Builders of small robots, feeders and indexing tables need an AC servo motor for axes where there is little room behind the mounting plate. It runs from a three-phase 200 V amplifier in a cabinet. The amplifier must know the shaft's angle as soon as it is switched on, and how many turns were made while it was off; it offers 5 V, a battery line and an RS-485 pair for this. Power and signals leave on two short cables with latching plugs of 4.2 mm pitch, four-way and nine-way. The power cable suffers most, so it must be replaceable without opening the motor.

We are a components maker and will build 20,000 a year on our own lines. Dedicated tooling is acceptable, and work that depends on hand skill is not.

The machine fixes these faces: flange 80 mm square, four 7 mm holes on a 90 mm circle for M6 screws put in from behind, pilot 70 h7 x 3 mm; shaft 14 h6, 30 mm long from the flange face, keyway 5 x 3 x 20 mm open at the end, M5 end thread.

| Need | Target or limit |
|---|---|
| Rated output | 400 W at 3000 rpm, continuous, at 40 °C |
| Peak torque | 3.82 N m |
| Load at the shaft's tip | 335 N radial, 167.5 N axial, push or pull |
| Bearing life at 3000 rpm under those loads | 10,000 h |
| Length behind the flange face | 90 mm at most |
| Height over the shaft's axis, without cable | 60 mm at most |
| Mass | 2.2 kg at most |
| Cogging | 3% of rated torque at most, either way |
| Protection | IP65, except where the shaft passes |

The designer's answer:

**1. What the numbers ask**

- Rated torque is 400 W / 314 rad/s = 1.27 N m. The peak is three times that.
- With the front bearing's middle 8 mm behind the flange face and the rear one's at 52.5, 335 N at the tip puts 335 x 82.5 / 44.5 = 621 N on the front bearing.
- The 90 mm length is the hard limit. Bearings, winding, connections and angle sensing all compete for it.

**2. Put the bearings inside the winding heads**

The usual row is bearing, winding, bearing, encoder. Here both bearing hubs reach into the ring of coils instead. The front hub ends at 14.7 mm, while the resin over the coils starts at 8.6 beside it. The rear bearing starts at 47.5, while the resin ends at 54.85. In a plain row these overlaps of 6.1 and 7.35 mm would be added to the 80 mm length: 93 mm, before any gaps. That fails.

The price is bearing size. The stator bore is 43 mm, so a 40 mm bearing would leave 1.5 mm a side for both hub wall and clearance. For now the front bearing stays at 35 mm outside.

**3. Twelve separate teeth, eight poles**

- The rotor is 42 mm across in a 30.5 mm stack. Rated torque needs a shear of 1.27 / (2π x 0.021² x 0.0305) = 15 kPa at its surface, and the peak 45 kPa.
- Coils that span a whole pole would cross each other in the heads and lengthen them. One coil per tooth keeps the insulator's cheeks 5.1 mm over the stack.
- A one-piece stator would have to be wound through slot openings of about 1.6 mm, with only 0.9 mm between finished coils. Separate teeth are wound in the open and then joined by a tongue and groove in the yoke.
- Each tooth carries 56 turns of 0.56 mm wire, 0.35 ohm. Four in series make a phase, so copper loss at 2.75 A is 3 x 2.75² x 1.4 = 32 W cold. Total loss when warm is estimated at 56 W. Heat-conducting epoxy and the shrunk-in core carry it to the frame.
- The magnets are parallel-oriented neodymium arcs of 33 degrees. At that span the pulls of a magnet's two edges on the slots nearly cancel. Radially oriented arcs are no substitute at this angle.
- A 7.45 g magnet pulls outward with 0.00745 x 0.0192 x 314² = 14 N at 3000 rpm. Eight of them load a 0.2 mm stainless sleeve with 8 x 14 / (2π x 0.2 x 30.5) = 3 MPa, against about 200 at yield. With glue that is enough, and the air gap stays at 0.5 mm.

**4. A housing in three pieces**

The frame is a 49 mm length of extruded 6063-T6 between a die-cast flange and rear bracket in A380. A cast one-piece frame and flange would need draft along the long bore that must grip the core. The extrusion brings its tie-bolt holes and corner reliefs with it. The reliefs start 26 mm from the axis and the mounting holes lie at 31.8, which leaves 5.8 mm to the walls and 5.5 to their rounded root for an M6 head of 5 mm radius.

The core is shrunk in with 0.08 mm on diameter. Aluminium outgrows steel by about 74 x 11e-6 x 80 = 0.065 mm over an 80 K rise, which leaves 0.015 mm. An H7 bore alone varies by 0.03, so grip in the heat isn't shown. A tighter fit or closer limits must be worked out before release. A tab on each core end ring, in a keyway, clocks the teeth.

**5. One bearing locates, the other slides**

The front 6202 is held on the shaft by a shoulder and a circlip, and in the flange by a shoulder and a stamped disc with three screws. A shim carries the disc's pressure past the circlip. The rear 6201 slides in its bracket under a 50 N wave washer. An O-ring round it stops creep and rattle.

The C45 shaft sees 335 x 32.5 = 10,900 N mm at the 14.3 mm circlip groove, which is 38 MPa in bending. A notch factor of 3 makes it 114 MPa, against about 250 that C45 bears in rotating bending.

The shaft keeps its 14 mm right up to the flange face, because the machine fixes that size over the full 30 mm. That leaves a land of 1.4 mm before the circlip groove. Under the 167.5 N push the land sees 167.5 / (π x 14.3 x 1.4) = 2.7 MPa in shear and the groove's wall 10 MPa of pressure, both little for C45, which yields above 300. The bearing disc's crown stands 0.5 mm ahead of the flange face round a 16 mm hole. A hub thicker than that must end 1 mm ahead of the face, or it may rub on the disc.

**6. An angle that is known at standstill**

A plain line counter would have to search for its zero. A resolver would need a converter for the serial port. I use a glass disc with 512 lines and a 9-bit pseudo-random track, lit through from one side and read from the other. A small magnet on the shaft's tail lets the encoder board's electronics, which aren't drawn, count turns on the battery.

An encoder with its own bearings would need a coupling and more length, so the disc rides on the motor shaft. The reading gap is 0.6 mm. Scatter, heat and thrust move it between an estimated 0.25 and 0.95, so the lamp's beam is collimated.

**7. A power cable that unplugs, and dry joints**

The hood on top is itself the plug. Three phase pins pass through a window in the frame, and an earth stud enters its contact 0.4 mm before they do. Two screws free the hood and its cable. Resin in the hood locks the cable's stop ring and cores. A cable soldered inside would mean opening the motor.

O-rings seal the frame's two seams and the encoder cover, with a flat gasket under the hood and rubber bushes on the cables. O-rings and gasket are squeezed 20 to 23%.

The latching plugs have no seals. Two gasketed IP65 boxes with split cable glands are therefore packed with each motor, one for each joined pair, to be screwed to the machine. They aren't drawn. The power pair is the longer, because its glands must grip the bare jacket behind the sleeves. Sleeve, loose cores and plug take 14 + 22.4 + 23.7 = 60.1 mm, so with a like cable on the amplifier's side the pair measures 2 x 60.1 - 9 = 111 mm. A box 150 mm long and 40 mm wide and high inside leaves 19 mm at each end for the glands.

**Making it at 20,000 a year**

- Electrical steel sheets, end plates, bearing disc and cable keeper: stamped. Dimples lock the sheets together, so stacks need no welding.
- Flange, rear bracket, encoder base: die-cast with 1 to 3 degrees of draft, then machined on fits, seams, seating faces and small holes.
- Frame: extruded, sawn, bored at both ends, keyway broached, milled on top.
- Shaft: turned, milled, ground. Encoder hub: turned.
- Insulators and terminal block: moulded round their steel or pins in glass-filled PBT. Hood, contact carrier, cover and lamp holder: moulded in the same family. Plug clamp halves: moulded in PA6-GF30.
- Gasket: die-cut. Cable bushes: moulded rubber. Circuit boards: etched FR4.
- Bought: bearings, magnets, sleeve, wire, code disc, detector, lamp, plugs, contacts, seals, screws, plug boxes with their glands.
- Hand skill: still needed to lay the encoder's seven loose wires round the lamp holder as the cover closes. A guide or jig for them must be designed.

**Order of assembly**

1. Stack each tooth, mould its insulator on, wind it; join twelve into a ring and press on the end rings.
2. Warm the frame and slide the stator in from the front to its shoulder. Fit connection board, earth stud and terminal block; solder, inspect, pot.
3. Build rotor, rear bearing, flange and front bearing on the shaft; magnetise and balance the rotor once its sleeve is on.
4. Guide the rotor in, add the rear bracket, tighten four M4 tie bolts.
5. Pot the cable's end and its contacts in the hood, then plug it on over its gasket.
6. Mount encoder base, detector, hub with disc, lamp holder and board. Plug in the lead and close the cover.
7. Run against a reference encoder and store the zero and the remaining error.

For service, the hood comes off with two screws. The encoder cover comes off with four, and its wires are long enough to draw it back 50 mm while still plugged in.

**Check against the brief**

| Target | Verdict |
|---|---|
| 400 W at 3000 rpm, 40 °C | To be tested; the temperature rise decides |
| Peak 3.82 N m | To be tested; estimated just under 8.6 A with warm magnets, inside the plug's 9 A |
| Shaft loads | Met for strength: 38 MPa nominal in the shaft, 114 with the notch, against about 250; 621 N on the front bearing against about 3,750 N static rating |
| Bearing life 10,000 h | Missed under pull. Radial load alone at the tip: (7800/621)³ x 10⁶ / 180,000 = 11,000 h. With 167.5 N pull plus 50 N preload, the equivalent load is 0.56 x 621 + 1.7 x 217.5 = 718 N, about 7,000 h. The front bearing must become a 6203, 40 mm outside and rated 9,550 N: (9550/718)³ x 10⁶ / 180,000 = 13,000 h. It has to stand ahead of the coils, which costs length |
| Length 90 mm | Met as drawn: 80 mm. To be confirmed with the larger front bearing: 6.1 mm of overlap lost and 1 mm of width added make it 87 mm, and the gaps between hub and coils must fit into what is left |
| Height 60 mm | Met: 39.2 + 0.8 + 13.1 = 53.1 mm |
| Mass 2.2 kg | To be tested; estimated 1.6 to 1.9 kg |
| Cogging 3% | To be tested |
| IP65 except at the shaft | To be tested, on the motor and on the closed plug boxes. The two cable plugs have no seals, so without the IP65 boxes packed with the motor they miss this and need a dry place. The boxes take up room on the machine |
| Angle and turns at switch-on | Not shown: disc, detector and magnet are drawn, but the board's electronics must still be designed and tested |
| Cables | Met: four-way and nine-way plugs of 4.2 mm pitch; the power cable leaves with the hood |
| Machine faces | Met in size: flange 80 mm, holes 7 mm on 90, pilot 70 h7 x 3, keyway 5 x 3 x 20, thread M5; the shaft is 14 mm thick over its whole 30 mm, and its step to 15 mm starts at the flange face. A hub more than 16 mm thick must end 1 mm ahead of that face, clear of the bearing disc. The buyer must still be asked whether his hubs do; if not, the disc must sit deeper |

The trade-offs are mine. The short body limits the front bearing, so until that grows, trial motors under steady pull should be loaded nearer the flange or replaced earlier. The shaft has only a narrow gap in the disc, so an oil-filled gearbox needs its own seal. The potted stator cools well but can't be rewound.

The model below still has the old front bearing. That holds up its release, because the brief doesn't leave the bearing's life open.

design.py (build123d, millimetres) builds the pieces and their assembly, and ends with product, the parts list, where each made piece names the folder of its shop programs. Its other words: bodies: what moves as one, the first standing still; joins: how the copies of a body hold; joints: a tree, each at 0 in the pose drawn; cables: drawn only; order: each copy with the way it comes from, and how far; show: about six seconds of the product at work; stands: false if it is held, hung or bolted down; mounted: what a wall, door or bench holds; in_place: wound, tied or threaded where it sits; yearly: how many are made in a year; spec: the ratings, loads, sizes and flows of such a product; drives: what moves each axis; tools: tool points with their payload; tolerances: datums, sizes and fits that matter, by piece. Part 1 of 3:

FILE: design.py
"""AC servo motor of the cubic type: 80 mm flange, 400 W, 200 V, 3000 rpm, optical serial encoder, two fixed cables.

The pieces of the motor are built about the shaft, their z pointing to the rear and their y up.
A size that ends in _AT, _FRONT or _BACK is a distance behind the flange face; angles run from the far side over the top.
"""
import math

from build123d import *


# ---- Fits and draft
DRAFT = 1  # moulded walls and cast outsides
CORE_DRAFT = 3  # cast insides
SHUT_OFF_DRAFT = 4  # edges of a window, where the halves of a mould shut on each other
PRESS = 0.02  # on diameter
LIGHT_PRESS = 0.01  # contacts in their plugs, dowels in the encoder base
SHRINK_FIT = 0.08  # the core in the frame, which grows more as the motor warms
BEARING_GRIP = 0.005  # the middle of k5, on both journals
TAIL_PLAY = 0.01  # on diameter, in the encoder's hub
FRONT_SEAT_GRIP, REAR_SEAT_PLAY = 0.02, 0.01  # N7 and H6, on diameter
SLIP = 0.03  # on diameter
GLUE = 0.05
LEAD_IN = 0.5
EDGE_BREAK = 0.25  # milled on the flange face, its bolt holes and the keyway, and left out of their shapes
PITCH = {1.6: 0.35, 2: 0.4, 2.5: 0.45, 3: 0.5, 4: 0.7, 5: 0.8}
CLEARANCE = {1.6: 1.8, 2: 2.4, 2.5: 2.9, 3: 3.4, 4: 4.5}
CORD = 1  # all O-rings
SEAL_WIDE, SEAL_DEEP, COVER_SEAL_DEEP, CREEP_RING_DEEP = 1.4, 0.75, 0.8, 0.8  # their seats

FLANGE, FLANGE_CORNER, EAR_T = 80, 7, 7.5
AXIS_HIGH = FLANGE / 2
MOUNT_D, MOUNT_CIRCLE = 7, 90
PILOT_D, PILOT_H, RECESS_D = 70, 3, 48
FRONT_SEAM, REAR_SEAM = 8.5, 57.5
PRY_W, PRY_H, PRY_DEEP = 6, 1, 1.2  # notches in the seams
TIE, TIE_R, TIE_ANGLE, TIE_LENGTH, TIE_CSK = 4, 41, 30, 60, 4.5
DOWEL_D, DOWEL_L, DOWEL_ANGLE, DOWEL_HOLE, DOWEL_DEEP = 2, 6, 60, 2.1, 3.4  # on the tie bolts' circle, a push fit in the frame and shut in by the brackets
SPIGOT_PLAY, SPIGOT_H, SPIGOT_BORE, SPIGOT_LEAD = 0.05, 5, 70.6, 0.3  # both brackets; 3 of the height bear in the frame, ahead of the O-ring
HUB_D, HUB_BACK, HUB_BORE = 41, 14.7, 30
FLANGE_FLOORS, FLANGE_STEP_R = (5.5, 2), (25, 28)  # behind the recess and behind the pilot
RIB_T, RIBS, FLANGE_RIB_BACK = 2.4, 6, 8
BOSS_D, FLANGE_BOSS_BACK = 6.5, 9.5
CAST_FILLET, RIB_FILLET, BOSS_FILLET = 1.2, 0.6, 0.5

# ---- Bearing disc
DISC_D, DISC_T, DISC_BORE, DISC_CROWN_D, DISC_CROWN_H = 47.8, 1.5, 16, 30, 0.5
DISC_SCREW, DISC_SCREW_L, DISC_SCREW_R, DISC_SCREW_ANGLE, DISC_SCREWS = 2.5, 6, 20.25, 90, 3
DISC_HOLE, DISC_CSK, DISC_TAP_DEEP = 2.7, 4.7, 5.1
DISC_NIP = 0.2  # free under its rim, more than ring and shim can fall short, so that its screws always clamp the outer ring
RECESS_FLOOR = DISC_T + DISC_NIP

# ---- Bearings: bore, outside, width
FRONT_BEARING, REAR_BEARING = (15, 35, 11), (12, 32, 10)  # 6202, the largest inside the disc's screws, and 6201; both C3, so that their fits leave them play
SHIELD_DEEP, RACE_DEEP = 0.3, 0.25
SHIM, SHIM_ROOM = (25, 35, 1), 35.3  # DIN 988; it takes the disc's pressure past the circlip to the outer ring
FRONT_BEARING_AT, REAR_BEARING_AT = DISC_T + SHIM[2], 47.5
FRONT_SHOULDER = FRONT_BEARING_AT + FRONT_BEARING[2]
WAVE_OD, WAVE_ID, WAVE_T, WAVE_HIGH = 31.6, 26.4, 0.4, 1.6  # free height 3, 50 N as fitted
WAVE_AT = REAR_BEARING_AT + REAR_BEARING[2]
CREEP_RING_AT = REAR_BEARING_AT + REAR_BEARING[2] / 2  # an O-ring in the rear seat lets the outer ring slide, but not turn or rattle
CLIP_T, CLIP_GROOVE, CLIP_SLOT, CLIP_LUG, CLIP_B, CLIP_GAP, CLIP_LUG_W, CLIP_EYE = 1, 14.3, 1.1, 3.6, 2.2, 3.3, 3.4, 1.7  # DIN 471

# ---- Stator: 12 slots
TEETH, FIRST_TOOTH = 12, 105
STATOR_D, STATOR_BORE, STACK_FRONT, STACK, SHEET = 74, 43, 15.5, 30.5, 0.5
STACK_BACK, SHEETS = STACK_FRONT + STACK, round(STACK / SHEET)
TOOTH_W, YOKE_R, SHOE_W, SHOE_TIP_R, SHOE_ROOT_R = 6.2, 32.5, 9.6, 21.9, 23
TONGUE_D, TONGUE_R = 1.6, 35.3
DIMPLE_D, DIMPLE_H = 1.4, 0.25
YOKE_DIMPLES = [(34.7, 6.8), (34.7, -6.8)]
TOOTH_DIMPLES = [(27.5, 0), *YOKE_DIMPLES]
END_RING_PLAY = 0.2  # round the insulators
CORE_KEY_W, CORE_KEY_R, CORE_KEY_PLAY, CORE_KEY_ANGLE = 4, 37.6, 0.1, 240  # a keyway in the frame; a tab of each end ring runs in it and clocks the teeth
LINER, BARREL_END, BARREL_CORNER, CHEEK_H = 0.85, 1.4, 1.3, 5.1
INNER_CHEEK, OUTER_CHEEK, CHEEK_W = (22.4, 23.95), (31.55, 32.9), (11.6, 16.2)
CHEEK_ROOT = 0.3  # radius between barrel and cheeks; under the wire's own, so that the first layer lies flat from cheek to cheek
PIN_BAR_R, PIN_BAR_W, PIN_STEP_H, PIN_STEP_W = 34.7, 10.2, 3.6, 2.4
PIN_D, PIN_L, PIN_DEEP, PIN_HEAD, PIN_R, PIN_SPAN = 1, 6.2, 2.6, (1.3, 0.4), 32.9, 5
PIN_FOOT = STACK + PIN_STEP_H - PIN_DEEP
# 56 turns, 0.63 over the enamel at most, lie in layers of 12, 11, 12, 10, 7 and 4; that leaves 0.9 of resin between two coils
WIRE_D, COIL_BUILD, COIL_FULL_R = 0.56, 3.4, 29.1
RING_BOARD_D, RING_BOARD_BORE, BOARD_T, RING_BOARD_AT = 69, STATOR_BORE + 1, 1.2, STACK_BACK + CHEEK_H  # the potting mandrel passes through it
BOARD_NOTCH_W, BOARD_NOTCH_DEEP = 2.8, 1  # for the terminal block's key
POTTING_FRONT, POTTING_NOSE, POTTING_END_R, POTTING_CLEAR = 8.6, (24, 9.9), 34.8, 0.3  # clear of the flange's bosses and both spigots
SCREW_PLUG_TO = 34.3  # the height over the axis down to which the holes of the hood's screws are kept free; the resin shuts them from inside
PIN_HOLE, PHASE_HOLE, PHASE_HOLE_HIGH = 1.3, 1.1, 28  # a plated hole leads from the pad of each terminal pin to its layer

# ---- Rotor: 8 poles
POLES, AIR_GAP, SLEEVE_T, MAGNET_ARC = 8, 0.5, 0.2, 33  # at this arc the pulls of a parallel-oriented magnet's two edges on the slots cancel, so the shaft hardly cogs
ROTOR_D = STATOR_BORE - 2 * AIR_GAP
CORE_D, CORE_BORE, CORE_RIB_W, CORE_RIB_H = 35.2, 18, 3.55, 0.7
CORE_DIMPLE_R, CORE_DIMPLES = 13.5, 4
CORE_SHEETS = SHEETS - 2  # between two end plates; the die gauges the strip and adds or drops a sheet, so a stack's height holds 0.25 either way
MAGNET_END_PLAY = 0.5  # before the rear plate, for that scatter and the magnet's own 0.1
MAGNET_L, END_PLATE_D = CORE_SHEETS * SHEET - MAGNET_END_PLAY, ROTOR_D - 2 * SLEEVE_T - 2 * GLUE

# ---- Shaft: 14 h6 x 30, keyway DIN 6885 5 x 3, centre hole M5
SHAFT_D, SHAFT_OUT, JOURNAL_FRONT, KEY_ANGLE = 14, 30, 0, 188
KEY_W, KEY_DEEP, KEY_L, END_THREAD, END_THREAD_DEEP = 5, 3, 20, 5, 9
COLLAR_D, NECK_D, NECK_AT, TAIL_D, TAIL_BACK = 21, 11, 58, 8, 71.7
CORE_SEAT_BACK = REAR_BEARING_AT - LEAD_IN  # 1 longer than the stack
UNDERCUT_W, UNDERCUT_DEEP, FLAT_DEEP, FLAT_FRONT = 1.2, 0.2, 0.5, 67.7

# ---- Frame
BODY, RELIEF_AT, RELIEF_R, EDGE_R = 79.2, 26, 6.5, 3
FRAME_L, FRAME_BORE = REAR_SEAM - FRONT_SEAM, 72  # bore as extruded
SEAT_W, SEAT_FRONT, SEAT_DEEP, SEAT_CORNER = 44, 39.3, 0.4, 3
SEAT_HIGH = BODY / 2 - SEAT_DEEP
WINDOW_W, WINDOW_L, WINDOW_CORNER = 10, 4, 1.6  # for the terminal block

# ---- Rear bracket
BRACKET_BACK, TIE_SEAT_AT, TIE_ROOM, TIE_ROOM_CORNER = 62.5, 60.5, (15.5, 31.2), 4.3
BRACKET_FLOOR, BRACKET_HUB_D, BRACKET_BORE, BRACKET_RIB_FRONT = 58, 39, 20, 56.3
ENCODER_FLOOR, COVER_PILOT_D = 61.5, 62.6
LEAD_NOTCH_W, LEAD_NOTCH_H = 13, 3.2  # in the spigot, round the terminal block
COVER_BOSS_FRONT, COVER_TAP_DEEP = 55.4, 4.7

# ---- Encoder
BASE_D, BASE_T, BASE_RIM, BASE_SPIGOT_H, BASE_BORE, BASE_EAR_D = 42.4, 3, 1, 1.8, NECK_D + 1, 5.6
BASE_TOP = ENCODER_FLOOR + BASE_T
BASE_SCREW, BASE_SCREW_L, BASE_SCREW_R = 2, 6, 23.8
TRACK_R, READ_ANGLE = 11, 90
# The hub stops on the shaft's neck. The pieces scatter by 0.2; heat, pull and tilt close the gap by 0.13 more, and a push opens it by the bearing's 0.15.
READ_GAP = 0.6  # so it stays between 0.25 and 0.95, over which the lamp's parallel beam keeps the lines sharp
ENCODER_BOARD_T = 0.8  # both
DETECTOR_BOARD_R, DETECTOR_BOARD_W = (7, 18.2), 17
DETECTOR, DETECTOR_H = 3, 1.2
DETECTOR_SCREW, DETECTOR_SCREW_L, DETECTOR_SCREWS = 1.6, 3, [(14, 6.2), (14, -6.2)]
BOARD_DOWEL_D, BOARD_DOWEL_L, BOARD_DOWEL_HOLE, BOARD_DOWELS = 2.5, 4, 2.55, [(9.8, 6.2), (9.8, -6.2)]  # pressed into the base, they locate the detector board
HEADER_R, HEADER_WAYS, HEADER_PITCH, HEADER_PIN, HEADER_HOLE, HEADER_W, HEADER_BAR_T = 16, 6, 1.27, 0.4, 0.65, 2.1, 1
HEADER_TAIL, HEADER_ROOM, HEADER_IN = 0.8, (3, 8.8), 3.3
STRIP_H, STRIP_SLOT, STRIP_DEEP, STRIP_TAIL, STRIP_ROOM = 4.3, 0.6, 4, 2.3, (2.7, 8.4)  # the header's socket, under the encoder board
CODE_D, CODE_BORE, CODE_T, CODE_PLAY = 26, 11, 0.7, 0.2  # the play on the hub lets the disc be centred by its track
CODE_AT = BASE_TOP + ENCODER_BOARD_T + DETECTOR_H + READ_GAP
ENCODER_HUB_D, ENCODER_HUB_H, HUB_NOSE_H, SET_SCREW, SET_SCREW_L = 15, 4.5, 2, 2.5, 4
TAIL_AT = CODE_AT + CODE_T - HUB_NOSE_H
TURN_MAGNET_D, TURN_MAGNET_T = TAIL_D - 2 * GLUE, 1  # ground to 0.05 either way; the hub's bore centres it
HOLDER_D, HOLDER_WALL, HOLDER_H, HOLDER_ARM_W = 39, 1.2, 8.8, 11.4
POST_D, POST_R, POST_SCREW, POST_SCREW_L = 4.6, 16.5, 2, 12
LAMP_D, LAMP_L, LAMP_FLANGE, LAMP_LEAD, LAMP_PITCH, LAMP_HOLE = 3, 4.6, (3.8, 1), 0.5, 2.54, 0.9
LAMP_BOSS_D, LAMP_BOSS_H = 5.8, 4.4
MAIN_BOARD_D, MAIN_BOARD_FLAT, MAIN_BOARD_AT = 40, 17.5, BASE_TOP + HOLDER_H
SOCKET, SOCKET_MOUTH, SOCKET_WAYS, SOCKET_PITCH = (9, 4.25, 2.9), 14, 7, 1  # JST SH
LEAD_PLUG, LEAD_PLUG_IN = (7.8, 5, 1.9), 3

# ---- Encoder cover
COVER_D, COVER_WALL, COVER_BACK, COVER_CONE, COVER_EDGE = 60, 2, 80, 9.5, 2
COVER_FLANGE_T, COVER_EAR_T, COVER_EAR_D, COVER_SEAL_D = 2, 2, 6, 59
COVER_RING_BORE = 57  # stretched 1% on the inner wall of its groove, so that it stays there
COVER_CLEAR = 0.1  # under its rim, so that the ears alone take the screws' pull
COVER_SCREW, COVER_SCREW_L, COVER_SCREW_R, COVER_SCREW_ANGLE = 2.5, 6, 34, 65
TURRET_W, TURRET_HIGH, TURRET_BACK, OUTLET_AT = 16, 29, 76.8, 69.2
KEEPER_W, KEEPER_T, KEEPER_TIP, KEEPER_PLAY = 13.8, 1.2, 1.8, 0.1  # a fork on the stop ring's hexagon; its tips reach so far past the cable's middle
LEDGE_T, LEDGE_GAP, LEDGE_FRONT = 1.3, 10.8, 0.8  # it slides on two ledges, between which the ring's flange passes

# ---- Hood: its x runs to the rear from its two screws, its z up from the gasket
HOOD_AT, HOOD_NOSE, HOOD_TAIL, HOOD_H, HOOD_NOSE_H, HOOD_RIDGE = 50.5, -11, 6.9, 13.1, 12.6, -2.5
NECK_W, WING_W, FOOT_NOSE_W, FOOT_BEND, FOOT_T = 14.6, 27, 17.4, -1.5, 4
SCOOP_R, HOOD_CORNER, HOOD_EDGE, FOOT_EDGE = 3.1, 2.2, 1, 0.5
HOOD_SCREW, HOOD_SCREW_L, HOOD_SCREW_SPAN = 2.5, 10, 20.6
HOOD_SCREWS = [(0, HOOD_SCREW_SPAN / 2), (0, -HOOD_SCREW_SPAN / 2)]
HOOD_WALL, OUTLET_HIGH = 1.6, 5.7
GASKET_T, GASKET_W, GASKET_WEB, GASKET_ROOM = 1, 15, 1.9, 15.6
RAIL_H = 0.8  # the hood stands on two rails beside the gasket, which set its squeeze

# ---- Power connector: the hood is its plug, keyed by the earth stud ahead of the three phase pins
TERMINAL_D, TERMINAL_L, TERMINAL_PITCH, TERMINAL_FOOT = 1, 17, 3, 29.2  # the foot's height over the axis
TERMINAL_AT = RING_BOARD_AT + BOARD_T + GLUE + TERMINAL_D / 2  # the pins are soldered flat on the board's back
TERMINAL_LANES = [-TERMINAL_PITCH, 0, TERMINAL_PITCH]  # U, V, W
PHASE_HOLES = [(lane, PHASE_HOLE_HIGH) for lane in TERMINAL_LANES]
WINDOW_FRONT, WINDOW_BACK = TERMINAL_AT - WINDOW_L / 2, TERMINAL_AT + WINDOW_L / 2
POTTING_BACK = WINDOW_BACK  # 1.5 of resin lie over every pin and solder joint
BLOCK_W, BLOCK_H, BLOCK_DEEP, BLOCK_KEY = 11, 2, 4.5, (1.3, 2.4, 1)
BLOCK_COLLAR_D, BLOCK_COLLAR_H = 3, 1.5
EARTH, EARTH_L, EARTH_AT, EARTH_HEAD, EARTH_PIN_L = 3, 3, 48.4, (4, 1.2), 3.3  # its seat is left bare; it enters its contact 0.4 before the phases do
FLAG_D, FLAG_H, FLAG_DEEP = 1.8, 4.2, 3.2  # a flag contact: its socket, and the height of its crimp over the mouth
FLAG_CRIMP_D, FLAG_CRIMP_FRONT, FLAG_CRIMP_L, FLAG_CRIMP_BORE = 2.2, 1.3, 3, 1.2
EARTH_FLAG = (EARTH_AT - HOOD_AT, 0, 0.7)  # the contacts' mouths, in the hood
PHASE_FLAGS = [(TERMINAL_AT - HOOD_AT, lane, 3.6) for lane in TERMINAL_LANES]
CARRIER_W, CARRIER_FRONT, CARRIER_STEP, CARRIER_BACK, CARRIER_LEG, CARRIER_ENTRY = 10.8, -4, 0.3, 4.9, (3, 1.1), 1.3
CARRIER_CLEAR = 0.2  # over the terminal block
CARRIER_FACE = BLOCK_H - RAIL_H + CARRIER_CLEAR

# ---- Cables and plugs
CABLE_D, CORE_WIRE_D, SIGNAL_WIRE_D = 7, 2, 0.8
BUSH_HOLE, BUSH_NECK_H, BUSH_OUTER, BUSH_INNER = 9, 1.8, (11, 1.6), (10.4, 1.2)
BUSH_NECK_D, BUSH_BORE = 9.2, 6.6  # as moulded: hole and cable squeeze the neck's wall from 1.3 to 1
STOP_RING_AF, STOP_RING_L, STOP_FLANGE = 8, 2.2, (10.4, 0.5)  # crimped to a hexagon on the jacket; its flange takes pull and push, its flats twist
STOP_RING_AT = -BUSH_NECK_H - BUSH_INNER[1] - STOP_RING_L  # its inner end, from the wall's outer face
CORE_SPREAD = 1.55  # of the four cores from the cable's middle
SHRINK_D, SHRINK_L = 8.2, 14
PLUG_PITCH, PLUG_WALL, PLUG_L, PLUG_BODY_L, PLUG_RIM, SILO, SILO_BORE = 4.2, 0.7, 23.7, 14.7, (0.6, 1.2), 3.7, 2.8
LATCH_W, LATCH_TIP_W, LATCH_FROM, LATCH_POST, LATCH_TO, LATCH_T, LATCH_H = 5, 2.8, 6.5, 13, 21, 1.1, 3
PIP_D, PIP_H, PIP_AT = 1.4, 0.3, 8  # on the power plug's flank, by its first way
CONTACT_L, CONTACT_BORE, CONTACT_AT = 16, 1.5, 6
CLAMP_L, CLAMP_W, CLAMP_LOW, CLAMP_HIGH, CLAMP_RAMP, CLAMP_WALL = 19.5, 20, 5, 9, (7.7, 13.2), 1.3
CLAMP_SCREW, CLAMP_SCREW_L, CLAMP_SCREW_X, CLAMP_SCREW_SPAN = 2.5, 8, 3.9, 12.2
CLAMP_HEAD_SEAT, CLAMP_NUT_SEAT, CLAMP_HEAD_ROOM, CLAMP_NUT_ROOM, CLAMP_PLUG_AT = 2.9, 2.9, 5.3, 5.15, 14.5
CLAMP_RIB_H, CLAMP_RIBS_AT = 0.4, (2.4, 5.4)  # they bite into the jacket
CLAMP_MOUTH = 1.5  # over this length the window round the plug has the draft of a shut-off
LABEL, LABEL_T, LABEL_AT, LABEL_DROP = (40, 22), 0.1, 36.7, 2

# ---- Bought screws: head diameter and height
PAN_HEAD = {1.6: (3.2, 1.3), 2: (4, 1.6), 2.5: (5, 2.1)}
HOOD_HEAD, HOOD_WASHERS = (4.5, 1.7), [(5, 0.5), (4.8, 0.6)]
TIE_HEAD, TIE_WASHERS, TIE_KEY = (7.6, 2.2), [(7.6, 0.9)], 2.5
NUT_AF, NUT_T = 5, 2

UP = (Align.CENTER, Align.CENTER, Align.MIN)
DOWN = (Align.CENTER, Align.CENTER, Align.MAX)


def polar(radius, angle):
    return radius * math.cos(math.radians(angle)), radius * math.sin(math.radians(angle))


def around(radius, count, first=0):
    return [polar(radius, first + 360 * k / count) for k in range(count)]


def turned(spot, angle):
    return tuple(Vector(spot).rotate(Axis.Z, angle))[:2]


def rise(run, angle):
    return run * math.tan(math.radians(angle))


def half_section(points, rounded=(), radius=CAST_FILLET):
    """The section to revolve about z through (r, z) points; the corners whose numbers are in rounded get the radius."""
    with BuildSketch(Plane.XZ) as section:
        with BuildLine():
            Polyline(*points, close=True)
        make_face()
        if rounded:
            fillet([v for v in section.vertices() if any(math.dist((v.X, v.Y), points[k]) < 1e-6 for k in rounded)], radius)
    return section.sketch


def polygon(points, plane=Plane.XY):
    with BuildSketch(plane) as shape:
        with BuildLine():
            Polyline(*points, close=True)
        make_face()
    return shape.sketch


def both_sides(points):
    """A half outline at +y, and its mirror image."""
    return [*((x, -y) for x, y in points), *reversed(points)]


def drill_depth(d, tapped):
    return tapped + 1.6 * PITCH[d]


def tapped_hole(d, deep):
    """A blind thread down from z = 0, with the end of its tap drill."""
    core, end = (d - PITCH[d]) / 2, drill_depth(d, deep)
    with BuildPart() as hole:
        revolve(half_section([(0, 0), (d / 2, 0), (d / 2, -deep), (core, -deep), (core, -end), (0, -end - rise(core, 20))]))
    return hole.part


def body_outline():
    """The square of frame and rear bracket, its corners relieved for the mounting bolts."""
    with BuildSketch() as outline:
        Rectangle(BODY, BODY)
        with GridLocations(FLANGE, FLANGE, 2, 2):
            RectangleRounded(FLANGE - 2 * RELIEF_AT, FLANGE - 2 * RELIEF_AT, RELIEF_R, mode=Mode.SUBTRACT)
        fillet([v for v in outline.vertices() if max(abs(v.X), abs(v.Y)) > BODY / 2 - 1e-6], EDGE_R)
    return outline.sketch


def ring(bore, outside, high):
    with BuildPart() as part:
        Cylinder(outside / 2, high, align=UP)
        Cylinder(bore / 2, high, align=UP, mode=Mode.SUBTRACT)
    return part.part


# ---------------------------------------------------------------- housing
def flange_bore():
    """From the pilot's face through recess, shim room and bearing seat to the hub's end."""
    seat = (FRONT_BEARING[1] - FRONT_SEAT_GRIP) / 2
    return [(RECESS_D / 2 + 0.3, -PILOT_H), (RECESS_D / 2, 0.3 - PILOT_H), (RECESS_D / 2, RECESS_FLOOR), (SHIM_ROOM / 2, RECESS_FLOOR), (SHIM_ROOM / 2, FRONT_BEARING_AT),
            (seat, FRONT_BEARING_AT + LEAD_IN), (seat, FRONT_SHOULDER), (HUB_BORE / 2, FRONT_SHOULDER), (HUB_BORE / 2, HUB_BACK)]


def make_flange():
    spigot, top = (STATOR_D - SPIGOT_PLAY) / 2, FRONT_SEAM + SPIGOT_H
    inner, outer = FLANGE_FLOORS
    hub, wall = HUB_D / 2 + rise(HUB_BACK - inner, CORE_DRAFT), SPIGOT_BORE / 2 - rise(top - outer, CORE_DRAFT)
    with BuildPart() as flange:
        with BuildSketch():
            RectangleRounded(FLANGE, FLANGE, FLANGE_CORNER)
        extrude(amount=FRONT_SEAM, taper=DRAFT)
        with BuildSketch(Plane.XY.offset(EAR_T)):  # seats of the mounting bolts
            with GridLocations(FLANGE, FLANGE, 2, 2):
                RectangleRounded(FLANGE - 2 * RELIEF_AT, FLANGE - 2 * RELIEF_AT, RELIEF_R)
        extrude(amount=FRONT_SEAM, mode=Mode.SUBTRACT)
        with Locations((0, 0, FRONT_SEAM - PRY_H)), PolarLocations(FLANGE / 2, 4):
            Box(2 * PRY_DEEP, PRY_W, PRY_H, align=UP, mode=Mode.SUBTRACT)
        revolve(half_section([(0, -PILOT_H), (PILOT_D / 2 - 0.3, -PILOT_H), (PILOT_D / 2, 0.3 - PILOT_H), (PILOT_D / 2, 0), (0, 0)]))
        revolve(half_section([(0, FRONT_SEAM), (spigot, FRONT_SEAM), (spigot, top - SPIGOT_LEAD), (spigot - SPIGOT_LEAD, top), (SPIGOT_BORE / 2, top),
                              (SPIGOT_BORE / 2, HUB_BACK), (0, HUB_BACK)]))
        revolve(half_section([(HUB_D / 2, HUB_BACK), (hub, inner), (FLANGE_STEP_R[0], inner), (FLANGE_STEP_R[1], outer), (wall, outer), (SPIGOT_BORE / 2, top),
                              (spigot, top), (spigot, HUB_BACK)], rounded=(1, 2, 3, 4)), mode=Mode.SUBTRACT)  # room for the end winding
        with BuildSketch(Plane.XY.offset(outer - 0.2)):
            with PolarLocations(HUB_D / 2, RIBS, DISC_SCREW_ANGLE):
                Rectangle((SPIGOT_BORE - HUB_D) / 2 + 1, RIB_T, align=(Align.MIN, Align.CENTER))
        extrude(amount=FLANGE_RIB_BACK - outer + 0.2, taper=CORE_DRAFT)
        fillet(flange.edges(Select.NEW), RIB_FILLET)
        with Locations((0, 0, inner - 1)), PolarLocations(DISC_SCREW_R, DISC_SCREWS, DISC_SCREW_ANGLE):
            Cone(BOSS_D / 2 + rise(FLANGE_BOSS_BACK - inner + 1, CORE_DRAFT), BOSS_D / 2, FLANGE_BOSS_BACK - inner + 1, align=UP)
        fillet(flange.edges(Select.NEW), BOSS_FILLET)
        revolve(half_section([(0, -PILOT_H), *flange_bore(), (0, HUB_BACK)]), mode=Mode.SUBTRACT)
        with PolarLocations(MOUNT_CIRCLE / 2, 4, 45):  # cast
            Cone(MOUNT_D / 2, MOUNT_D / 2 + rise(EAR_T, 2 * DRAFT), EAR_T, align=UP, mode=Mode.SUBTRACT)
        with Locations(Plane.XY.rotated((180, 0, 0))), PolarLocations(TIE_R, 4, -TIE_ANGLE):
            CounterSinkHole(TIE / 2, TIE_CSK / 2, FRONT_SEAM, counter_sink_angle=90)
        with Locations(*[Location((*spot, RECESS_FLOOR), (180, 0, 0)) for spot in around(DISC_SCREW_R, DISC_SCREWS, DISC_SCREW_ANGLE)]):
            add(tapped_hole(DISC_SCREW, DISC_TAP_DEEP), mode=Mode.SUBTRACT)
        with Locations((*polar(TIE_R, DOWEL_ANGLE), FRONT_SEAM)):
            Cylinder(DOWEL_HOLE / 2, DOWEL_DEEP, align=DOWN, mode=Mode.SUBTRACT)
    return flange.part


def make_bearing_disc():
    crown, foot = DISC_CROWN_D / 2, DISC_CROWN_D / 2 + DISC_CROWN_H
    with BuildPart() as disc:  # z = 0 is the face that lies on the shim
        revolve(half_section([(DISC_BORE / 2, DISC_CROWN_H), (crown, DISC_CROWN_H), (foot, 0), (DISC_D / 2, 0), (DISC_D / 2, DISC_T), (foot, DISC_T),
                              (crown, DISC_T + DISC_CROWN_H), (DISC_BORE / 2, DISC_T + DISC_CROWN_H)]))
        with Locations((0, 0, DISC_T)), PolarLocations(DISC_SCREW_R, DISC_SCREWS):
            CounterSinkHole(DISC_HOLE / 2, DISC_CSK / 2, DISC_T, counter_sink_angle=90)
    return disc.part


def frame_mouth(deep):
    """(r, depth) from an end of the frame: O-ring seat and register, down to deep."""
    seal, bore = STATOR_D / 2 + SEAL_DEEP, STATOR_D / 2
    return [(seal + 0.3, 0), (seal, 0.4), (seal, SEAL_WIDE), (bore + 0.2, SEAL_WIDE), (bore, SEAL_WIDE + 0.3), (bore, deep), (FRAME_BORE / 2, deep)]


FRAME_MOUTHS = frame_mouth(STACK_BACK + SHEET - FRONT_SEAM), frame_mouth(SPIGOT_H + POTTING_CLEAR)


def frame_section():
    with BuildSketch() as section:
        add(body_outline())
        Circle(FRAME_BORE / 2, mode=Mode.SUBTRACT)
        with PolarLocations(TIE_R, 4, TIE_ANGLE):
            Circle(CLEARANCE[TIE] / 2, mode=Mode.SUBTRACT)
    return section.sketch


def level(high, flange_face=0):
    """A plane so high over the axis, whose x is the distance behind the flange face."""
    return Plane((0, high, flange_face), (0, 0, 1), (0, 1, 0))


def window_outline():
    with BuildSketch() as outline:
        with Locations((TERMINAL_AT, 0)):
            RectangleRounded(WINDOW_L, WINDOW_W, WINDOW_CORNER)
    return outline.sketch


def hood_screw_holes(d):
    with BuildSketch() as holes:
        with Locations((HOOD_AT, 0)), Locations(*HOOD_SCREWS):
            Circle(d / 2)
    return holes.sketch


def make_frame():
    front, rear = FRAME_MOUTHS
    top = level(BODY / 2, -FRONT_SEAM)
    with BuildPart() as frame:
        extrude(frame_section(), FRAME_L)
        revolve(half_section([(0, 0), *front, (0, front[-1][1])]), mode=Mode.SUBTRACT)
        revolve(half_section([(r, FRAME_L - z) for r, z in [(0, 0), *rear, (0, rear[-1][1])]]), mode=Mode.SUBTRACT)
        with BuildSketch(top):  # the hood's seat runs out at the rear
            with Locations((SEAT_FRONT, 0)):
                RectangleRounded(FRAME_L, SEAT_W, SEAT_CORNER, align=(Align.MIN, Align.CENTER))
        extrude(amount=-SEAT_DEEP, mode=Mode.SUBTRACT)
        with BuildSketch(top):
            add([window_outline(), hood_screw_holes(HOOD_SCREW)])
            with Locations((EARTH_AT, 0)):
                Circle(EARTH / 2)
        extrude(amount=-BODY / 4, mode=Mode.SUBTRACT)
        with PolarLocations(0, 1, CORE_KEY_ANGLE):
            Box(CORE_KEY_R, CORE_KEY_W, FRAME_L, align=(Align.MIN, Align.CENTER, Align.MIN), mode=Mode.SUBTRACT)
        with Locations((*polar(TIE_R, DOWEL_ANGLE), 0), (*polar(TIE_R, DOWEL_ANGLE), FRAME_L)):
            Cylinder(DOWEL_D / 2, 2 * DOWEL_DEEP, mode=Mode.SUBTRACT)
    return frame.part


def lead_notch():
    """The gap in the rear spigot; it widens toward the tip and runs on past it."""
    with BuildPart() as notch:
        with BuildSketch(Plane.XY.offset(REAR_SEAM - SPIGOT_H + LEAD_NOTCH_H)):
            with Locations((0, STATOR_D / 2)):
                Rectangle(LEAD_NOTCH_W, 2 * (STATOR_D - SPIGOT_BORE))
        extrude(amount=-SPIGOT_H, taper=-CORE_DRAFT)
    return notch.part


def bracket_bore():
    """From the hub's end through the bearing seat to the encoder's pilot bore."""
    seat, floor = (REAR_BEARING[1] + REAR_SEAT_PLAY) / 2, WAVE_AT + WAVE_HIGH  # the outer ring slides
    return [(seat + 0.3, REAR_BEARING_AT), (seat, REAR_BEARING_AT + LEAD_IN), (seat, floor), (BRACKET_BORE / 2, floor), (BRACKET_BORE / 2, ENCODER_FLOOR)]


def make_rear_bracket():
    spigot, tip = (STATOR_D - SPIGOT_PLAY) / 2, REAR_SEAM - SPIGOT_H
    hub, wall = BRACKET_HUB_D / 2 + rise(BRACKET_FLOOR - REAR_BEARING_AT, CORE_DRAFT), SPIGOT_BORE / 2 - rise(BRACKET_FLOOR - tip, CORE_DRAFT)
    base_screws = around(BASE_SCREW_R, 2)
    with BuildPart() as bracket:  # z is the distance behind the flange face
        with BuildSketch(Plane.XY.offset(REAR_SEAM)):
            add(body_outline())
        extrude(amount=BRACKET_BACK - REAR_SEAM, taper=2 * DRAFT)
        with BuildSketch(Plane.XY.offset(TIE_SEAT_AT)):  # room for the tie bolts' heads
            with PolarLocations(0, 4), Locations((TIE_ROOM[1], TIE_ROOM[0])):
                RectangleRounded(BODY / 4, BODY / 4, TIE_ROOM_CORNER, align=Align.MIN)
        extrude(amount=BRACKET_BACK - TIE_SEAT_AT, mode=Mode.SUBTRACT)
        with Locations((0, 0, REAR_SEAM)), PolarLocations(BODY / 2, 2):
            Box(2 * PRY_DEEP, PRY_W, PRY_H, align=UP, mode=Mode.SUBTRACT)
        revolve(half_section([(0, REAR_SEAM), (spigot, REAR_SEAM), (spigot, tip + SPIGOT_LEAD), (spigot - SPIGOT_LEAD, tip), (SPIGOT_BORE / 2, tip),
                              (SPIGOT_BORE / 2, REAR_BEARING_AT), (0, REAR_BEARING_AT)]))
        revolve(half_section([(BRACKET_HUB_D / 2, REAR_BEARING_AT), (hub, BRACKET_FLOOR), (wall, BRACKET_FLOOR), (SPIGOT_BORE / 2, tip), (spigot, tip), (spigot, REAR_BEARING_AT)],
                             rounded=(1, 2)), mode=Mode.SUBTRACT)  # room for the potted board
        add(lead_notch(), mode=Mode.SUBTRACT)
        with BuildSketch(Plane(origin=(0, 0, BRACKET_FLOOR + 0.2), x_dir=(1, 0, 0), z_dir=(0, 0, -1))):
            with PolarLocations(BRACKET_HUB_D / 2, 4, -COVER_SCREW_ANGLE):
                Rectangle((SPIGOT_BORE - BRACKET_HUB_D) / 2 + 1, RIB_T, align=(Align.MIN, Align.CENTER))
        extrude(amount=BRACKET_FLOOR + 0.2 - BRACKET_RIB_FRONT, taper=CORE_DRAFT)
        fillet(bracket.edges(Select.NEW), RIB_FILLET)
        with Locations((0, 0, COVER_BOSS_FRONT)), PolarLocations(COVER_SCREW_R - 0.5, 4, COVER_SCREW_ANGLE):
            Cone(BOSS_D / 2 - 0.3, BOSS_D / 2 - 0.1, BRACKET_FLOOR + 0.2 - COVER_BOSS_FRONT, align=UP)
        fillet(bracket.edges(Select.NEW), BOSS_FILLET)
        with Locations(*[(*spot, REAR_SEAM) for spot in base_screws]):
            Cone(BOSS_D / 2, BOSS_D / 2 + 0.2, BRACKET_FLOOR + 0.2 - REAR_SEAM, align=UP)
        revolve(half_section([(0, REAR_BEARING_AT), *bracket_bore(), (COVER_PILOT_D / 2, ENCODER_FLOOR), (COVER_PILOT_D / 2, BRACKET_BACK - 0.3),
                              (COVER_PILOT_D / 2 + 0.3, BRACKET_BACK), (0, BRACKET_BACK)]), mode=Mode.SUBTRACT)
        with Locations((0, 0, CREEP_RING_AT)):
            Cylinder(REAR_BEARING[1] / 2 + CREEP_RING_DEEP, SEAL_WIDE, mode=Mode.SUBTRACT)
        with Locations((0, 0, REAR_SEAM)):
            with PolarLocations(TIE_R, 4, TIE_ANGLE):
                Cylinder(CLEARANCE[TIE] / 2, BRACKET_BACK - REAR_SEAM, align=UP, mode=Mode.SUBTRACT)
            with Locations(*base_screws):
                Cylinder(BASE_SCREW / 2, BRACKET_BACK - REAR_SEAM, align=UP, mode=Mode.SUBTRACT)
            with Locations(polar(TIE_R, DOWEL_ANGLE)):
                Cylinder(DOWEL_HOLE / 2, DOWEL_DEEP, align=UP, mode=Mode.SUBTRACT)
        with Locations((0, 0, BRACKET_BACK)), PolarLocations(COVER_SCREW_R, 4, COVER_SCREW_ANGLE):
            add(tapped_hole(COVER_SCREW, COVER_TAP_DEEP), mode=Mode.SUBTRACT)
    return bracket.part


# ---------------------------------------------------------------- rotor
def shaft_profile():
    """(r, z) from the output end to the tail."""
    end, front, rear, tail = SHAFT_D / 2, (FRONT_BEARING[0] + BEARING_GRIP) / 2, (REAR_BEARING[0] + BEARING_GRIP) / 2, (TAIL_D - TAIL_PLAY) / 2
    seat, clip = (CORE_BORE + 2 * PRESS) / 2, FRONT_BEARING_AT - CLIP_SLOT
    return [(end - LEAD_IN, -SHAFT_OUT), (end, LEAD_IN - SHAFT_OUT), (end, JOURNAL_FRONT), (front - 0.3, JOURNAL_FRONT), (front, JOURNAL_FRONT + LEAD_IN),
            (front, clip), (CLIP_GROOVE / 2, clip), (CLIP_GROOVE / 2, FRONT_BEARING_AT), (front, FRONT_BEARING_AT),
            (front, FRONT_SHOULDER - UNDERCUT_W), (front - UNDERCUT_DEEP, FRONT_SHOULDER - UNDERCUT_W), (front - UNDERCUT_DEEP, FRONT_SHOULDER),
            (COLLAR_D / 2, FRONT_SHOULDER), (COLLAR_D / 2, STACK_FRONT), (seat, STACK_FRONT), (seat, CORE_SEAT_BACK), (seat - 0.3, REAR_BEARING_AT),
            (rear - UNDERCUT_DEEP, REAR_BEARING_AT), (rear - UNDERCUT_DEEP, REAR_BEARING_AT + UNDERCUT_W), (rear, REAR_BEARING_AT + UNDERCUT_W),
            (rear, NECK_AT - LEAD_IN), (rear - 0.3, NECK_AT), (NECK_D / 2, NECK_AT), (NECK_D / 2, TAIL_AT), (tail, TAIL_AT), (tail, TAIL_BACK - LEAD_IN), (tail - 0.3, TAIL_BACK)]


def make_shaft():
    with BuildPart() as shaft:  # z is the distance behind the flange face; the knurl on the core's seat is drawn plain
        revolve(half_section([(0, -SHAFT_OUT), *shaft_profile(), (0, TAIL_BACK)]))
        with BuildSketch(Plane((SHAFT_D / 2 - KEY_DEEP, 0, -SHAFT_OUT), (0, 0, 1), (1, 0, 0))):
            SlotOverall(2 * KEY_L, KEY_W)
        extrude(amount=KEY_DEEP + 1, mode=Mode.SUBTRACT)
        with Locations((TAIL_D / 2 - FLAT_DEEP, 0, FLAT_FRONT)):  # for the hub's set screw
            Box(TAIL_D, TAIL_D, TAIL_BACK - FLAT_FRONT, align=(Align.MIN, Align.CENTER, Align.MIN), mode=Mode.SUBTRACT)
        with Locations(Location((0, 0, -SHAFT_OUT), (180, 0, 0))):
            add(tapped_hole(END_THREAD, END_THREAD_DEEP), mode=Mode.SUBTRACT)
    return shaft.part


def core_outline():
    with BuildSketch() as outline:
        Circle(CORE_D / 2)
        with PolarLocations(CORE_D / 2, POLES, 180 / POLES):  # they space the magnets
            Rectangle(2 * CORE_RIB_H, CORE_RIB_W)
        Circle(CORE_BORE / 2, mode=Mode.SUBTRACT)
    return outline.sketch


def tooth_outline():
    half, outside = 180 / TEETH, (STATOR_D + SHRINK_FIT) / 2
    with BuildSketch() as outline:
        add(polygon(both_sides([(STATOR_BORE / 4, SHOE_W / 2), (SHOE_TIP_R, SHOE_W / 2), (SHOE_ROOT_R, TOOTH_W / 2), (YOKE_R, TOOTH_W / 2),
                                (YOKE_R, rise(YOKE_R, half)), (STATOR_D, rise(STATOR_D, half))])))
        Circle(outside, mode=Mode.INTERSECT)
        Circle(STATOR_BORE / 2, mode=Mode.SUBTRACT)
        with Locations(polar(TONGUE_R, half)):
            Circle(TONGUE_D / 2)
        with Locations(polar(TONGUE_R, -half)):
            Circle((TONGUE_D + SLIP) / 2, mode=Mode.SUBTRACT)
    return outline.sketch


def lamination(outline, dimples, last):
    """Half-sheared dimples lock each sheet into the next; the last sheet of a tooth has holes for them."""
    with BuildPart() as sheet:  # dimple and hollow are stamped to one size and grip by spring-back, drawn as a press fit
        extrude(outline, SHEET)
        with Locations(*dimples):
            Cylinder(DIMPLE_D / 2, SHEET if last else DIMPLE_H, align=UP, mode=Mode.SUBTRACT)
            if not last:
                with Locations((0, 0, SHEET)):
                    Cylinder((DIMPLE_D + PRESS) / 2, DIMPLE_H, align=UP)
    return sheet.part


ROTOR_DIMPLES = around(CORE_DIMPLE_R, CORE_DIMPLES)


def make_rotor_lamination():
    return lamination(core_outline(), ROTOR_DIMPLES, False)


def end_plate_outline():
    with BuildSketch() as outline:
        Circle(END_PLATE_D / 2)
        Circle(CORE_BORE / 2, mode=Mode.SUBTRACT)
    return outline.sketch


def make_rotor_end_plate():
    return lamination(end_plate_outline(), ROTOR_DIMPLES, False)


def make_magnet():
    inner, outer = CORE_D / 2 + GLUE, END_PLATE_D / 2
    with BuildPart() as magnet:
        with BuildSketch():
            Circle(outer)
            Circle(inner, mode=Mode.SUBTRACT)
            add(polygon([(0, 0), polar(ROTOR_D, -MAGNET_ARC / 2), polar(ROTOR_D, MAGNET_ARC / 2)]), mode=Mode.INTERSECT)
        extrude(amount=MAGNET_L)
    return magnet.part


def make_magnet_sleeve():
    return ring(ROTOR_D - 2 * SLEEVE_T, ROTOR_D, STACK)


# ---------------------------------------------------------------- stator
def make_tooth_lamination():
    return lamination(tooth_outline(), TOOTH_DIMPLES, False)


def make_tooth_end_lamination():
    return lamination(tooth_outline(), TOOTH_DIMPLES, True)


TOOTH_ANGLES = [FIRST_TOOTH + 360 * k / TEETH for k in range(TEETH)]
RING_DIMPLES = [turned(spot, 360 * k / TEETH) for k in range(TEETH) for spot in YOKE_DIMPLES]


def end_ring_outline():
    with BuildSketch() as outline:
        Circle((STATOR_D + SHRINK_FIT) / 2)
        with PolarLocations(CORE_KEY_R - CORE_KEY_PLAY, 1, 180 / TEETH):
            RectangleRounded(CORE_KEY_W, CORE_KEY_W - CORE_KEY_PLAY, 0.3, align=(Align.MAX, Align.CENTER))
        RegularPolygon(OUTER_CHEEK[1] + END_RING_PLAY, TEETH, major_radius=False, rotation=180 / TEETH, mode=Mode.SUBTRACT)
        with PolarLocations(PIN_BAR_R + END_RING_PLAY, TEETH):
            RectangleRounded(PIN_BAR_W / 2, PIN_BAR_W + 2 * END_RING_PLAY, 0.3, align=(Align.MAX, Align.CENTER), mode=Mode.SUBTRACT)
    return outline.sketch


def make_core_end_ring():
    return lamination(end_ring_outline(), RING_DIMPLES, False)


def cheek(r0, r1, wide):
    """A wall across the tooth between two radii, drafted from the tooth's middle to both sides."""
    lean = rise(wide / 2, DRAFT)
    return polygon([(r0, 0), (r0 + lean, -wide / 2), (r1 - lean, -wide / 2), (r1, 0), (r1 - lean, wide / 2), (r0 + lean, wide / 2)])


def barrel_section(radius, build=0):
    with BuildSketch(Plane.YZ.offset(radius)) as section:
        with Locations((0, STACK / 2)):
            RectangleRounded(TOOTH_W + 2 * (LINER + build), STACK + 2 * (BARREL_END + build), BARREL_CORNER + build)
    return section.sketch


PIN_SPOTS = [(PIN_R, -PIN_SPAN / 2), (PIN_R, PIN_SPAN / 2)]  # start and end of the coil


def make_insulator():
    side, lean = CHEEK_W[1] / 2 + 1, rise(CHEEK_W[1] / 2 + 1, DRAFT)
    front, back = -CHEEK_H, STACK + CHEEK_H
    with BuildPart() as insulator:  # z = 0 is the front of the stack
        with BuildSketch(Plane.XY.offset(front)):
            add([cheek(*INNER_CHEEK, CHEEK_W[0]), cheek(*OUTER_CHEEK, CHEEK_W[1])])
        extrude(amount=back - front)
        with BuildSketch(Plane.XY.offset(STACK)):
            add(cheek(YOKE_R, PIN_BAR_R, PIN_BAR_W))
        extrude(amount=CHEEK_H)
        extrude(polygon([(0, front), (side, front + lean), (side, back - lean), (0, back), (-side, back - lean), (-side, front + lean)], Plane.YZ), STATOR_D, mode=Mode.INTERSECT)
        for way in (1, -1):  # the pins stand free here, for the coil's ends
            extrude(polygon([(way * PIN_STEP_W / 2, back), (way * PIN_STEP_W / 2, STACK + PIN_STEP_H), (way * side, STACK + PIN_STEP_H - lean), (way * side, back)],
                            Plane.YZ.offset(OUTER_CHEEK[0] - 1)), STATOR_D, mode=Mode.SUBTRACT)
        extrude(barrel_section(SHOE_ROOT_R), OUTER_CHEEK[0] + 0.5 - SHOE_ROOT_R)
        fillet(insulator.edges(Select.NEW), CHEEK_ROOT)
        extrude(tooth_outline(), STACK, mode=Mode.SUBTRACT)
        with Locations((0, 0, PIN_FOOT)), Locations(*PIN_SPOTS):  # they are moulded in
            add(make_coil_pin(), mode=Mode.SUBTRACT)
    return insulator.part


def make_coil():
    inner, outer = INNER_CHEEK[1], OUTER_CHEEK[0]
    wrap_at = STACK + PIN_STEP_H + 0.1
    with BuildPart() as coil:  # the turns are drawn as one body
        extrude(barrel_section(COIL_FULL_R, COIL_BUILD), outer - COIL_FULL_R)
        extrude(-barrel_section(COIL_FULL_R, COIL_BUILD).face(), COIL_FULL_R - inner, taper=180 / TEETH)
        extrude(barrel_section(inner), outer - inner, mode=Mode.SUBTRACT)
        fillet([e for face in coil.faces().filter_by(Plane.YZ) for rim in face.inner_wires() for e in rim.edges()], CHEEK_ROOT)
        with Locations((0, 0, wrap_at)), Locations(*PIN_SPOTS):  # each end is wrapped round its pin
            Cylinder(PIN_D / 2 + WIRE_D, 2 * WIRE_D, align=UP)
            with Locations(Location((0, 0, WIRE_D * 0.6), (0, -90, 0))):
                Cylinder(WIRE_D / 2, PIN_R - outer + 1, align=UP)
            Cylinder((PIN_D + GLUE) / 2, 2 * WIRE_D, align=UP, mode=Mode.SUBTRACT)
    return coil.part


def make_coil_pin():
    with BuildPart() as pin:
        Cylinder(PIN_D / 2, PIN_L, align=UP)
        chamfer(pin.edges().sort_by(Axis.Z)[-1], 0.2)
        Cylinder(PIN_HEAD[0] / 2, PIN_HEAD[1], align=UP)
    return pin.part


def tooth_with_pins(play=0):
    """The stacked tooth and its two pins, as they stand in the insulator's mould."""
    with BuildPart() as tooth:
        extrude(tooth_outline(), STACK)
        with Locations((0, 0, PIN_FOOT)), Locations(*PIN_SPOTS):
            Cylinder((PIN_D + play) / 2, PIN_L, align=UP)
            Cylinder((PIN_HEAD[0] + play) / 2, PIN_HEAD[1], align=UP)
    return tooth.part


def first_layer():
    """The room of the barrel and its first layer of wire, from within one cheek to within the other."""
    inner, outer = INNER_CHEEK[1] - CHEEK_ROOT, OUTER_CHEEK[0] + CHEEK_ROOT
    with BuildPart() as layer:
        extrude(barrel_section(inner, WIRE_D), outer - inner)
    return layer.part

def make_potting():
    bore, frame, (nose, nose_at) = STATOR_BORE / 2, STATOR_D / 2, POTTING_NOSE
    front, shoulder, rear = FRONT_SEAM + SPIGOT_H + POTTING_CLEAR, STACK_BACK + SHEET, REAR_SEAM - SPIGOT_H - POTTING_CLEAR
    with BuildPart() as resin:  # z is the distance behind the flange face; cast in the frame, round a mandrel in the bore, once every joint is soldered
        with Locations((0, 0, rear)):  # it seals the terminal block in, within the notch of the rear spigot
            Cylinder(frame, POTTING_BACK - rear, align=UP)
            Box(LEAD_NOTCH_W - 2 * POTTING_CLEAR, frame, POTTING_BACK - rear, align=(Align.CENTER, Align.MIN, Align.MIN), mode=Mode.INTERSECT)
        revolve(half_section([(bore, nose_at), (nose, nose_at), (nose + 1, POTTING_FRONT), (POTTING_END_R, POTTING_FRONT), (POTTING_END_R, front), (frame, front),
                              (frame, shoulder), (FRAME_BORE / 2, shoulder), (FRAME_BORE / 2, rear), (POTTING_END_R, rear), (POTTING_END_R, POTTING_BACK), (bore, POTTING_BACK)]))
        Cylinder(bore, POTTING_BACK, align=UP, mode=Mode.SUBTRACT)
        with BuildSketch(Plane.XY.offset(RING_BOARD_AT)):
            Circle((RING_BOARD_D + GLUE) / 2)
            Circle((RING_BOARD_BORE - GLUE) / 2, mode=Mode.SUBTRACT)
        extrude(amount=BOARD_T, mode=Mode.SUBTRACT)
        with Locations((0, SEAT_HIGH - BLOCK_DEEP, WINDOW_FRONT)):  # the block and its key
            Box(WINDOW_W, BLOCK_DEEP, WINDOW_L, align=(Align.CENTER, Align.MIN, Align.MIN), mode=Mode.SUBTRACT)
            Box(BOARD_NOTCH_W, 2 * BLOCK_KEY[2], BLOCK_KEY[0] + 2 * GLUE, align=UP, mode=Mode.SUBTRACT)
        with BuildSketch(level(TERMINAL_FOOT)):
            with Locations(*[(TERMINAL_AT, lane) for lane in TERMINAL_LANES]):
                Circle((TERMINAL_D + GLUE) / 2)
        extrude(amount=TERMINAL_L, mode=Mode.SUBTRACT)
        with BuildSketch(level(SCREW_PLUG_TO)):
            add(hood_screw_holes(CLEARANCE[HOOD_SCREW]))
        extrude(amount=frame, mode=Mode.SUBTRACT)
        with BuildSketch(Plane.XY.offset(STACK_FRONT)):
            Circle(frame)
            RegularPolygon(YOKE_R, TEETH, major_radius=False, rotation=FIRST_TOOTH + 180 / TEETH, mode=Mode.SUBTRACT)
        extrude(amount=STACK, mode=Mode.SUBTRACT)
        with BuildSketch(Plane.XY.offset(STACK_FRONT - SHEET), Plane.XY.offset(STACK_BACK)):
            add(end_ring_outline(), rotation=FIRST_TOOTH)
        extrude(amount=SHEET, mode=Mode.SUBTRACT)
        for part in (first_layer(), tooth_with_pins(GLUE), make_insulator(), make_coil()):  # the film of resin at the cheeks' roots is left out
            with Locations((0, 0, STACK_FRONT)), PolarLocations(0, TEETH, FIRST_TOOTH):
                add(part, mode=Mode.SUBTRACT)
    return resin.part


def ring_board_outline():
    with BuildSketch() as outline:
        Circle(RING_BOARD_D / 2)
        Circle(RING_BOARD_BORE / 2, mode=Mode.SUBTRACT)
        with Locations((0, RING_BOARD_D / 2)):
            RectangleRounded(BOARD_NOTCH_W, 2 * BOARD_NOTCH_DEEP, 0.5, mode=Mode.SUBTRACT)
    return outline.sketch


def make_connection_board():
    return drilled_board(ring_board_outline(), BOARD_T, [(PIN_HOLE, [turned(pin, angle) for angle in TOOTH_ANGLES for pin in PIN_SPOTS]), (PHASE_HOLE, PHASE_HOLES)])


def make_terminal_pin():
    with BuildPart() as pin:
        Cylinder(TERMINAL_D / 2, TERMINAL_L, align=UP)
        chamfer(pin.edges().filter_by(GeomType.CIRCLE), 0.3)
    return pin.part


TERMINAL_SPOTS = [(0, lane, TERMINAL_FOOT - SEAT_HIGH) for lane in TERMINAL_LANES]


def make_terminal_block():
    key_l, key_w, key_h = BLOCK_KEY
    with BuildPart() as block:  # z = 0 lies on the hood's seat; x runs to the rear from the pins
        with BuildSketch():
            RectangleRounded(WINDOW_L - 2 * GLUE, BLOCK_W, WINDOW_CORNER / 2)
        extrude(amount=BLOCK_H, taper=DRAFT)
        with Locations((0, 0, BLOCK_H)):
            Cone(BLOCK_COLLAR_D / 2, BLOCK_COLLAR_D / 2 - 0.2, BLOCK_COLLAR_H, align=UP)
        with BuildSketch():
            RectangleRounded(WINDOW_L - 2 * GLUE, WINDOW_W - 2 * GLUE, WINDOW_CORNER)
        extrude(amount=-BLOCK_DEEP, taper=DRAFT)
        with BuildSketch(Plane.XY.offset(-BLOCK_DEEP)):  # the block only seats if the board's notch is under this key
            with Locations((3 * GLUE - WINDOW_L / 2, 0)):
                Rectangle(key_l - GLUE, key_w, align=(Align.MIN, Align.CENTER))
        extrude(amount=-key_h, taper=DRAFT)
        with Locations(*TERMINAL_SPOTS):  # they are moulded in
            add(make_terminal_pin(), mode=Mode.SUBTRACT)
    return block.part


def make_earth_stud():
    flats, high = EARTH_HEAD
    with BuildPart() as stud:  # z = 0 bears on the frame
        with BuildSketch():
            RegularPolygon(flats / 2, 6, major_radius=False, rotation=30)
        extrude(amount=high)
        Cylinder(TERMINAL_D / 2, high + EARTH_PIN_L, align=UP)
        Cylinder(EARTH / 2, EARTH_L, align=DOWN)
        chamfer(stud.edges().sort_by(Axis.Z)[0], 0.3)
        chamfer(stud.edges().sort_by(Axis.Z)[-1], 0.3)
    return stud.part


# ---------------------------------------------------------------- encoder
POSTS = around(POST_R, 4, 45)
HEADER_PINS = [(HEADER_R, (k - (HEADER_WAYS - 1) / 2) * HEADER_PITCH) for k in range(HEADER_WAYS)]
LAMP_LEADS = [(TRACK_R, -LAMP_PITCH / 2), (TRACK_R, LAMP_PITCH / 2)]


def base_outline():
    with BuildSketch() as outline:
        Circle(BASE_D / 2)
        SlotCenterToCenter(2 * BASE_SCREW_R, BASE_EAR_D, rotation=90)
        fillet([v for v in outline.vertices() if abs(math.hypot(v.X, v.Y) - BASE_D / 2) < 1e-6 and abs(v.X) < BASE_EAR_D], CAST_FILLET)
    return outline.sketch


def make_encoder_base():
    spigot, seat = (BRACKET_BORE - SLIP) / 2, HOLDER_D / 2 + 0.1
    with BuildPart() as base:  # the detector lies toward +x
        extrude(base_outline(), BASE_T, taper=2 * DRAFT)
        revolve(half_section([(0, 0), (spigot, 0), (spigot, LEAD_IN - BASE_SPIGOT_H), (spigot - 0.3, -BASE_SPIGOT_H), (0, -BASE_SPIGOT_H)]))
        revolve(half_section([(seat, BASE_T), (BASE_D / 2 - 0.3, BASE_T), (BASE_D / 2 - 0.4, BASE_T + BASE_RIM), (seat, BASE_T + BASE_RIM)]))  # centres the lamp holder
        Hole(BASE_BORE / 2)
        with BuildSketch():  # under the header's tails
            with Locations((HEADER_R, 0)):
                RectangleRounded(*HEADER_ROOM, 1)
        extrude(amount=BASE_T, taper=-CORE_DRAFT, mode=Mode.SUBTRACT)
        for d, spots in ((CLEARANCE[BASE_SCREW], around(BASE_SCREW_R, 2, 90)), (POST_SCREW, POSTS), (DETECTOR_SCREW, DETECTOR_SCREWS), (BOARD_DOWEL_D - LIGHT_PRESS, BOARD_DOWELS)):
            with Locations(*spots):
                Cylinder(d / 2, BASE_T, align=UP, mode=Mode.SUBTRACT)
    return base.part


def detector_board_outline():
    with BuildSketch() as outline:
        with Locations((DETECTOR_BOARD_R[0], 0)):
            Rectangle(DETECTOR_BOARD_R[1], DETECTOR_BOARD_W, align=(Align.MIN, Align.CENTER))
        Circle(DETECTOR_BOARD_R[1], mode=Mode.INTERSECT)
    return outline.sketch


def main_board_outline():
    with BuildSketch() as outline:
        Circle(MAIN_BOARD_D / 2)
        with Locations((-MAIN_BOARD_FLAT, 0)):  # the lead passes here
            Rectangle(MAIN_BOARD_D, MAIN_BOARD_D, align=(Align.MAX, Align.CENTER), mode=Mode.SUBTRACT)
    return outline.sketch


def drilled_board(outline, thick, holes):
    with BuildPart() as board:
        extrude(outline, thick)
        for d, spots in holes:
            with Locations(*spots):
                Hole(d / 2)
    return board.part


def make_detector_board():
    return drilled_board(detector_board_outline(), ENCODER_BOARD_T, [(DETECTOR_SCREW + 0.2, DETECTOR_SCREWS), (BOARD_DOWEL_HOLE, BOARD_DOWELS), (HEADER_HOLE, HEADER_PINS)])


def make_encoder_board():
    return drilled_board(main_board_outline(), ENCODER_BOARD_T, [(POST_SCREW + 0.2, POSTS), (HEADER_HOLE, HEADER_PINS), (LAMP_HOLE, LAMP_LEADS)])


def make_detector():
    with BuildPart() as detector:
        Box(DETECTOR, DETECTOR, DETECTOR_H, align=UP)
    return detector.part


def make_header():
    with BuildPart() as pins:  # z = 0 is the top of the detector board
        with Locations((0, 0, -ENCODER_BOARD_T - HEADER_TAIL)), GridLocations(0, HEADER_PITCH, 1, HEADER_WAYS):
            Box(HEADER_PIN, HEADER_PIN, HEADER_TAIL + HOLDER_H - STRIP_H + HEADER_IN, align=UP)
    return pins.part
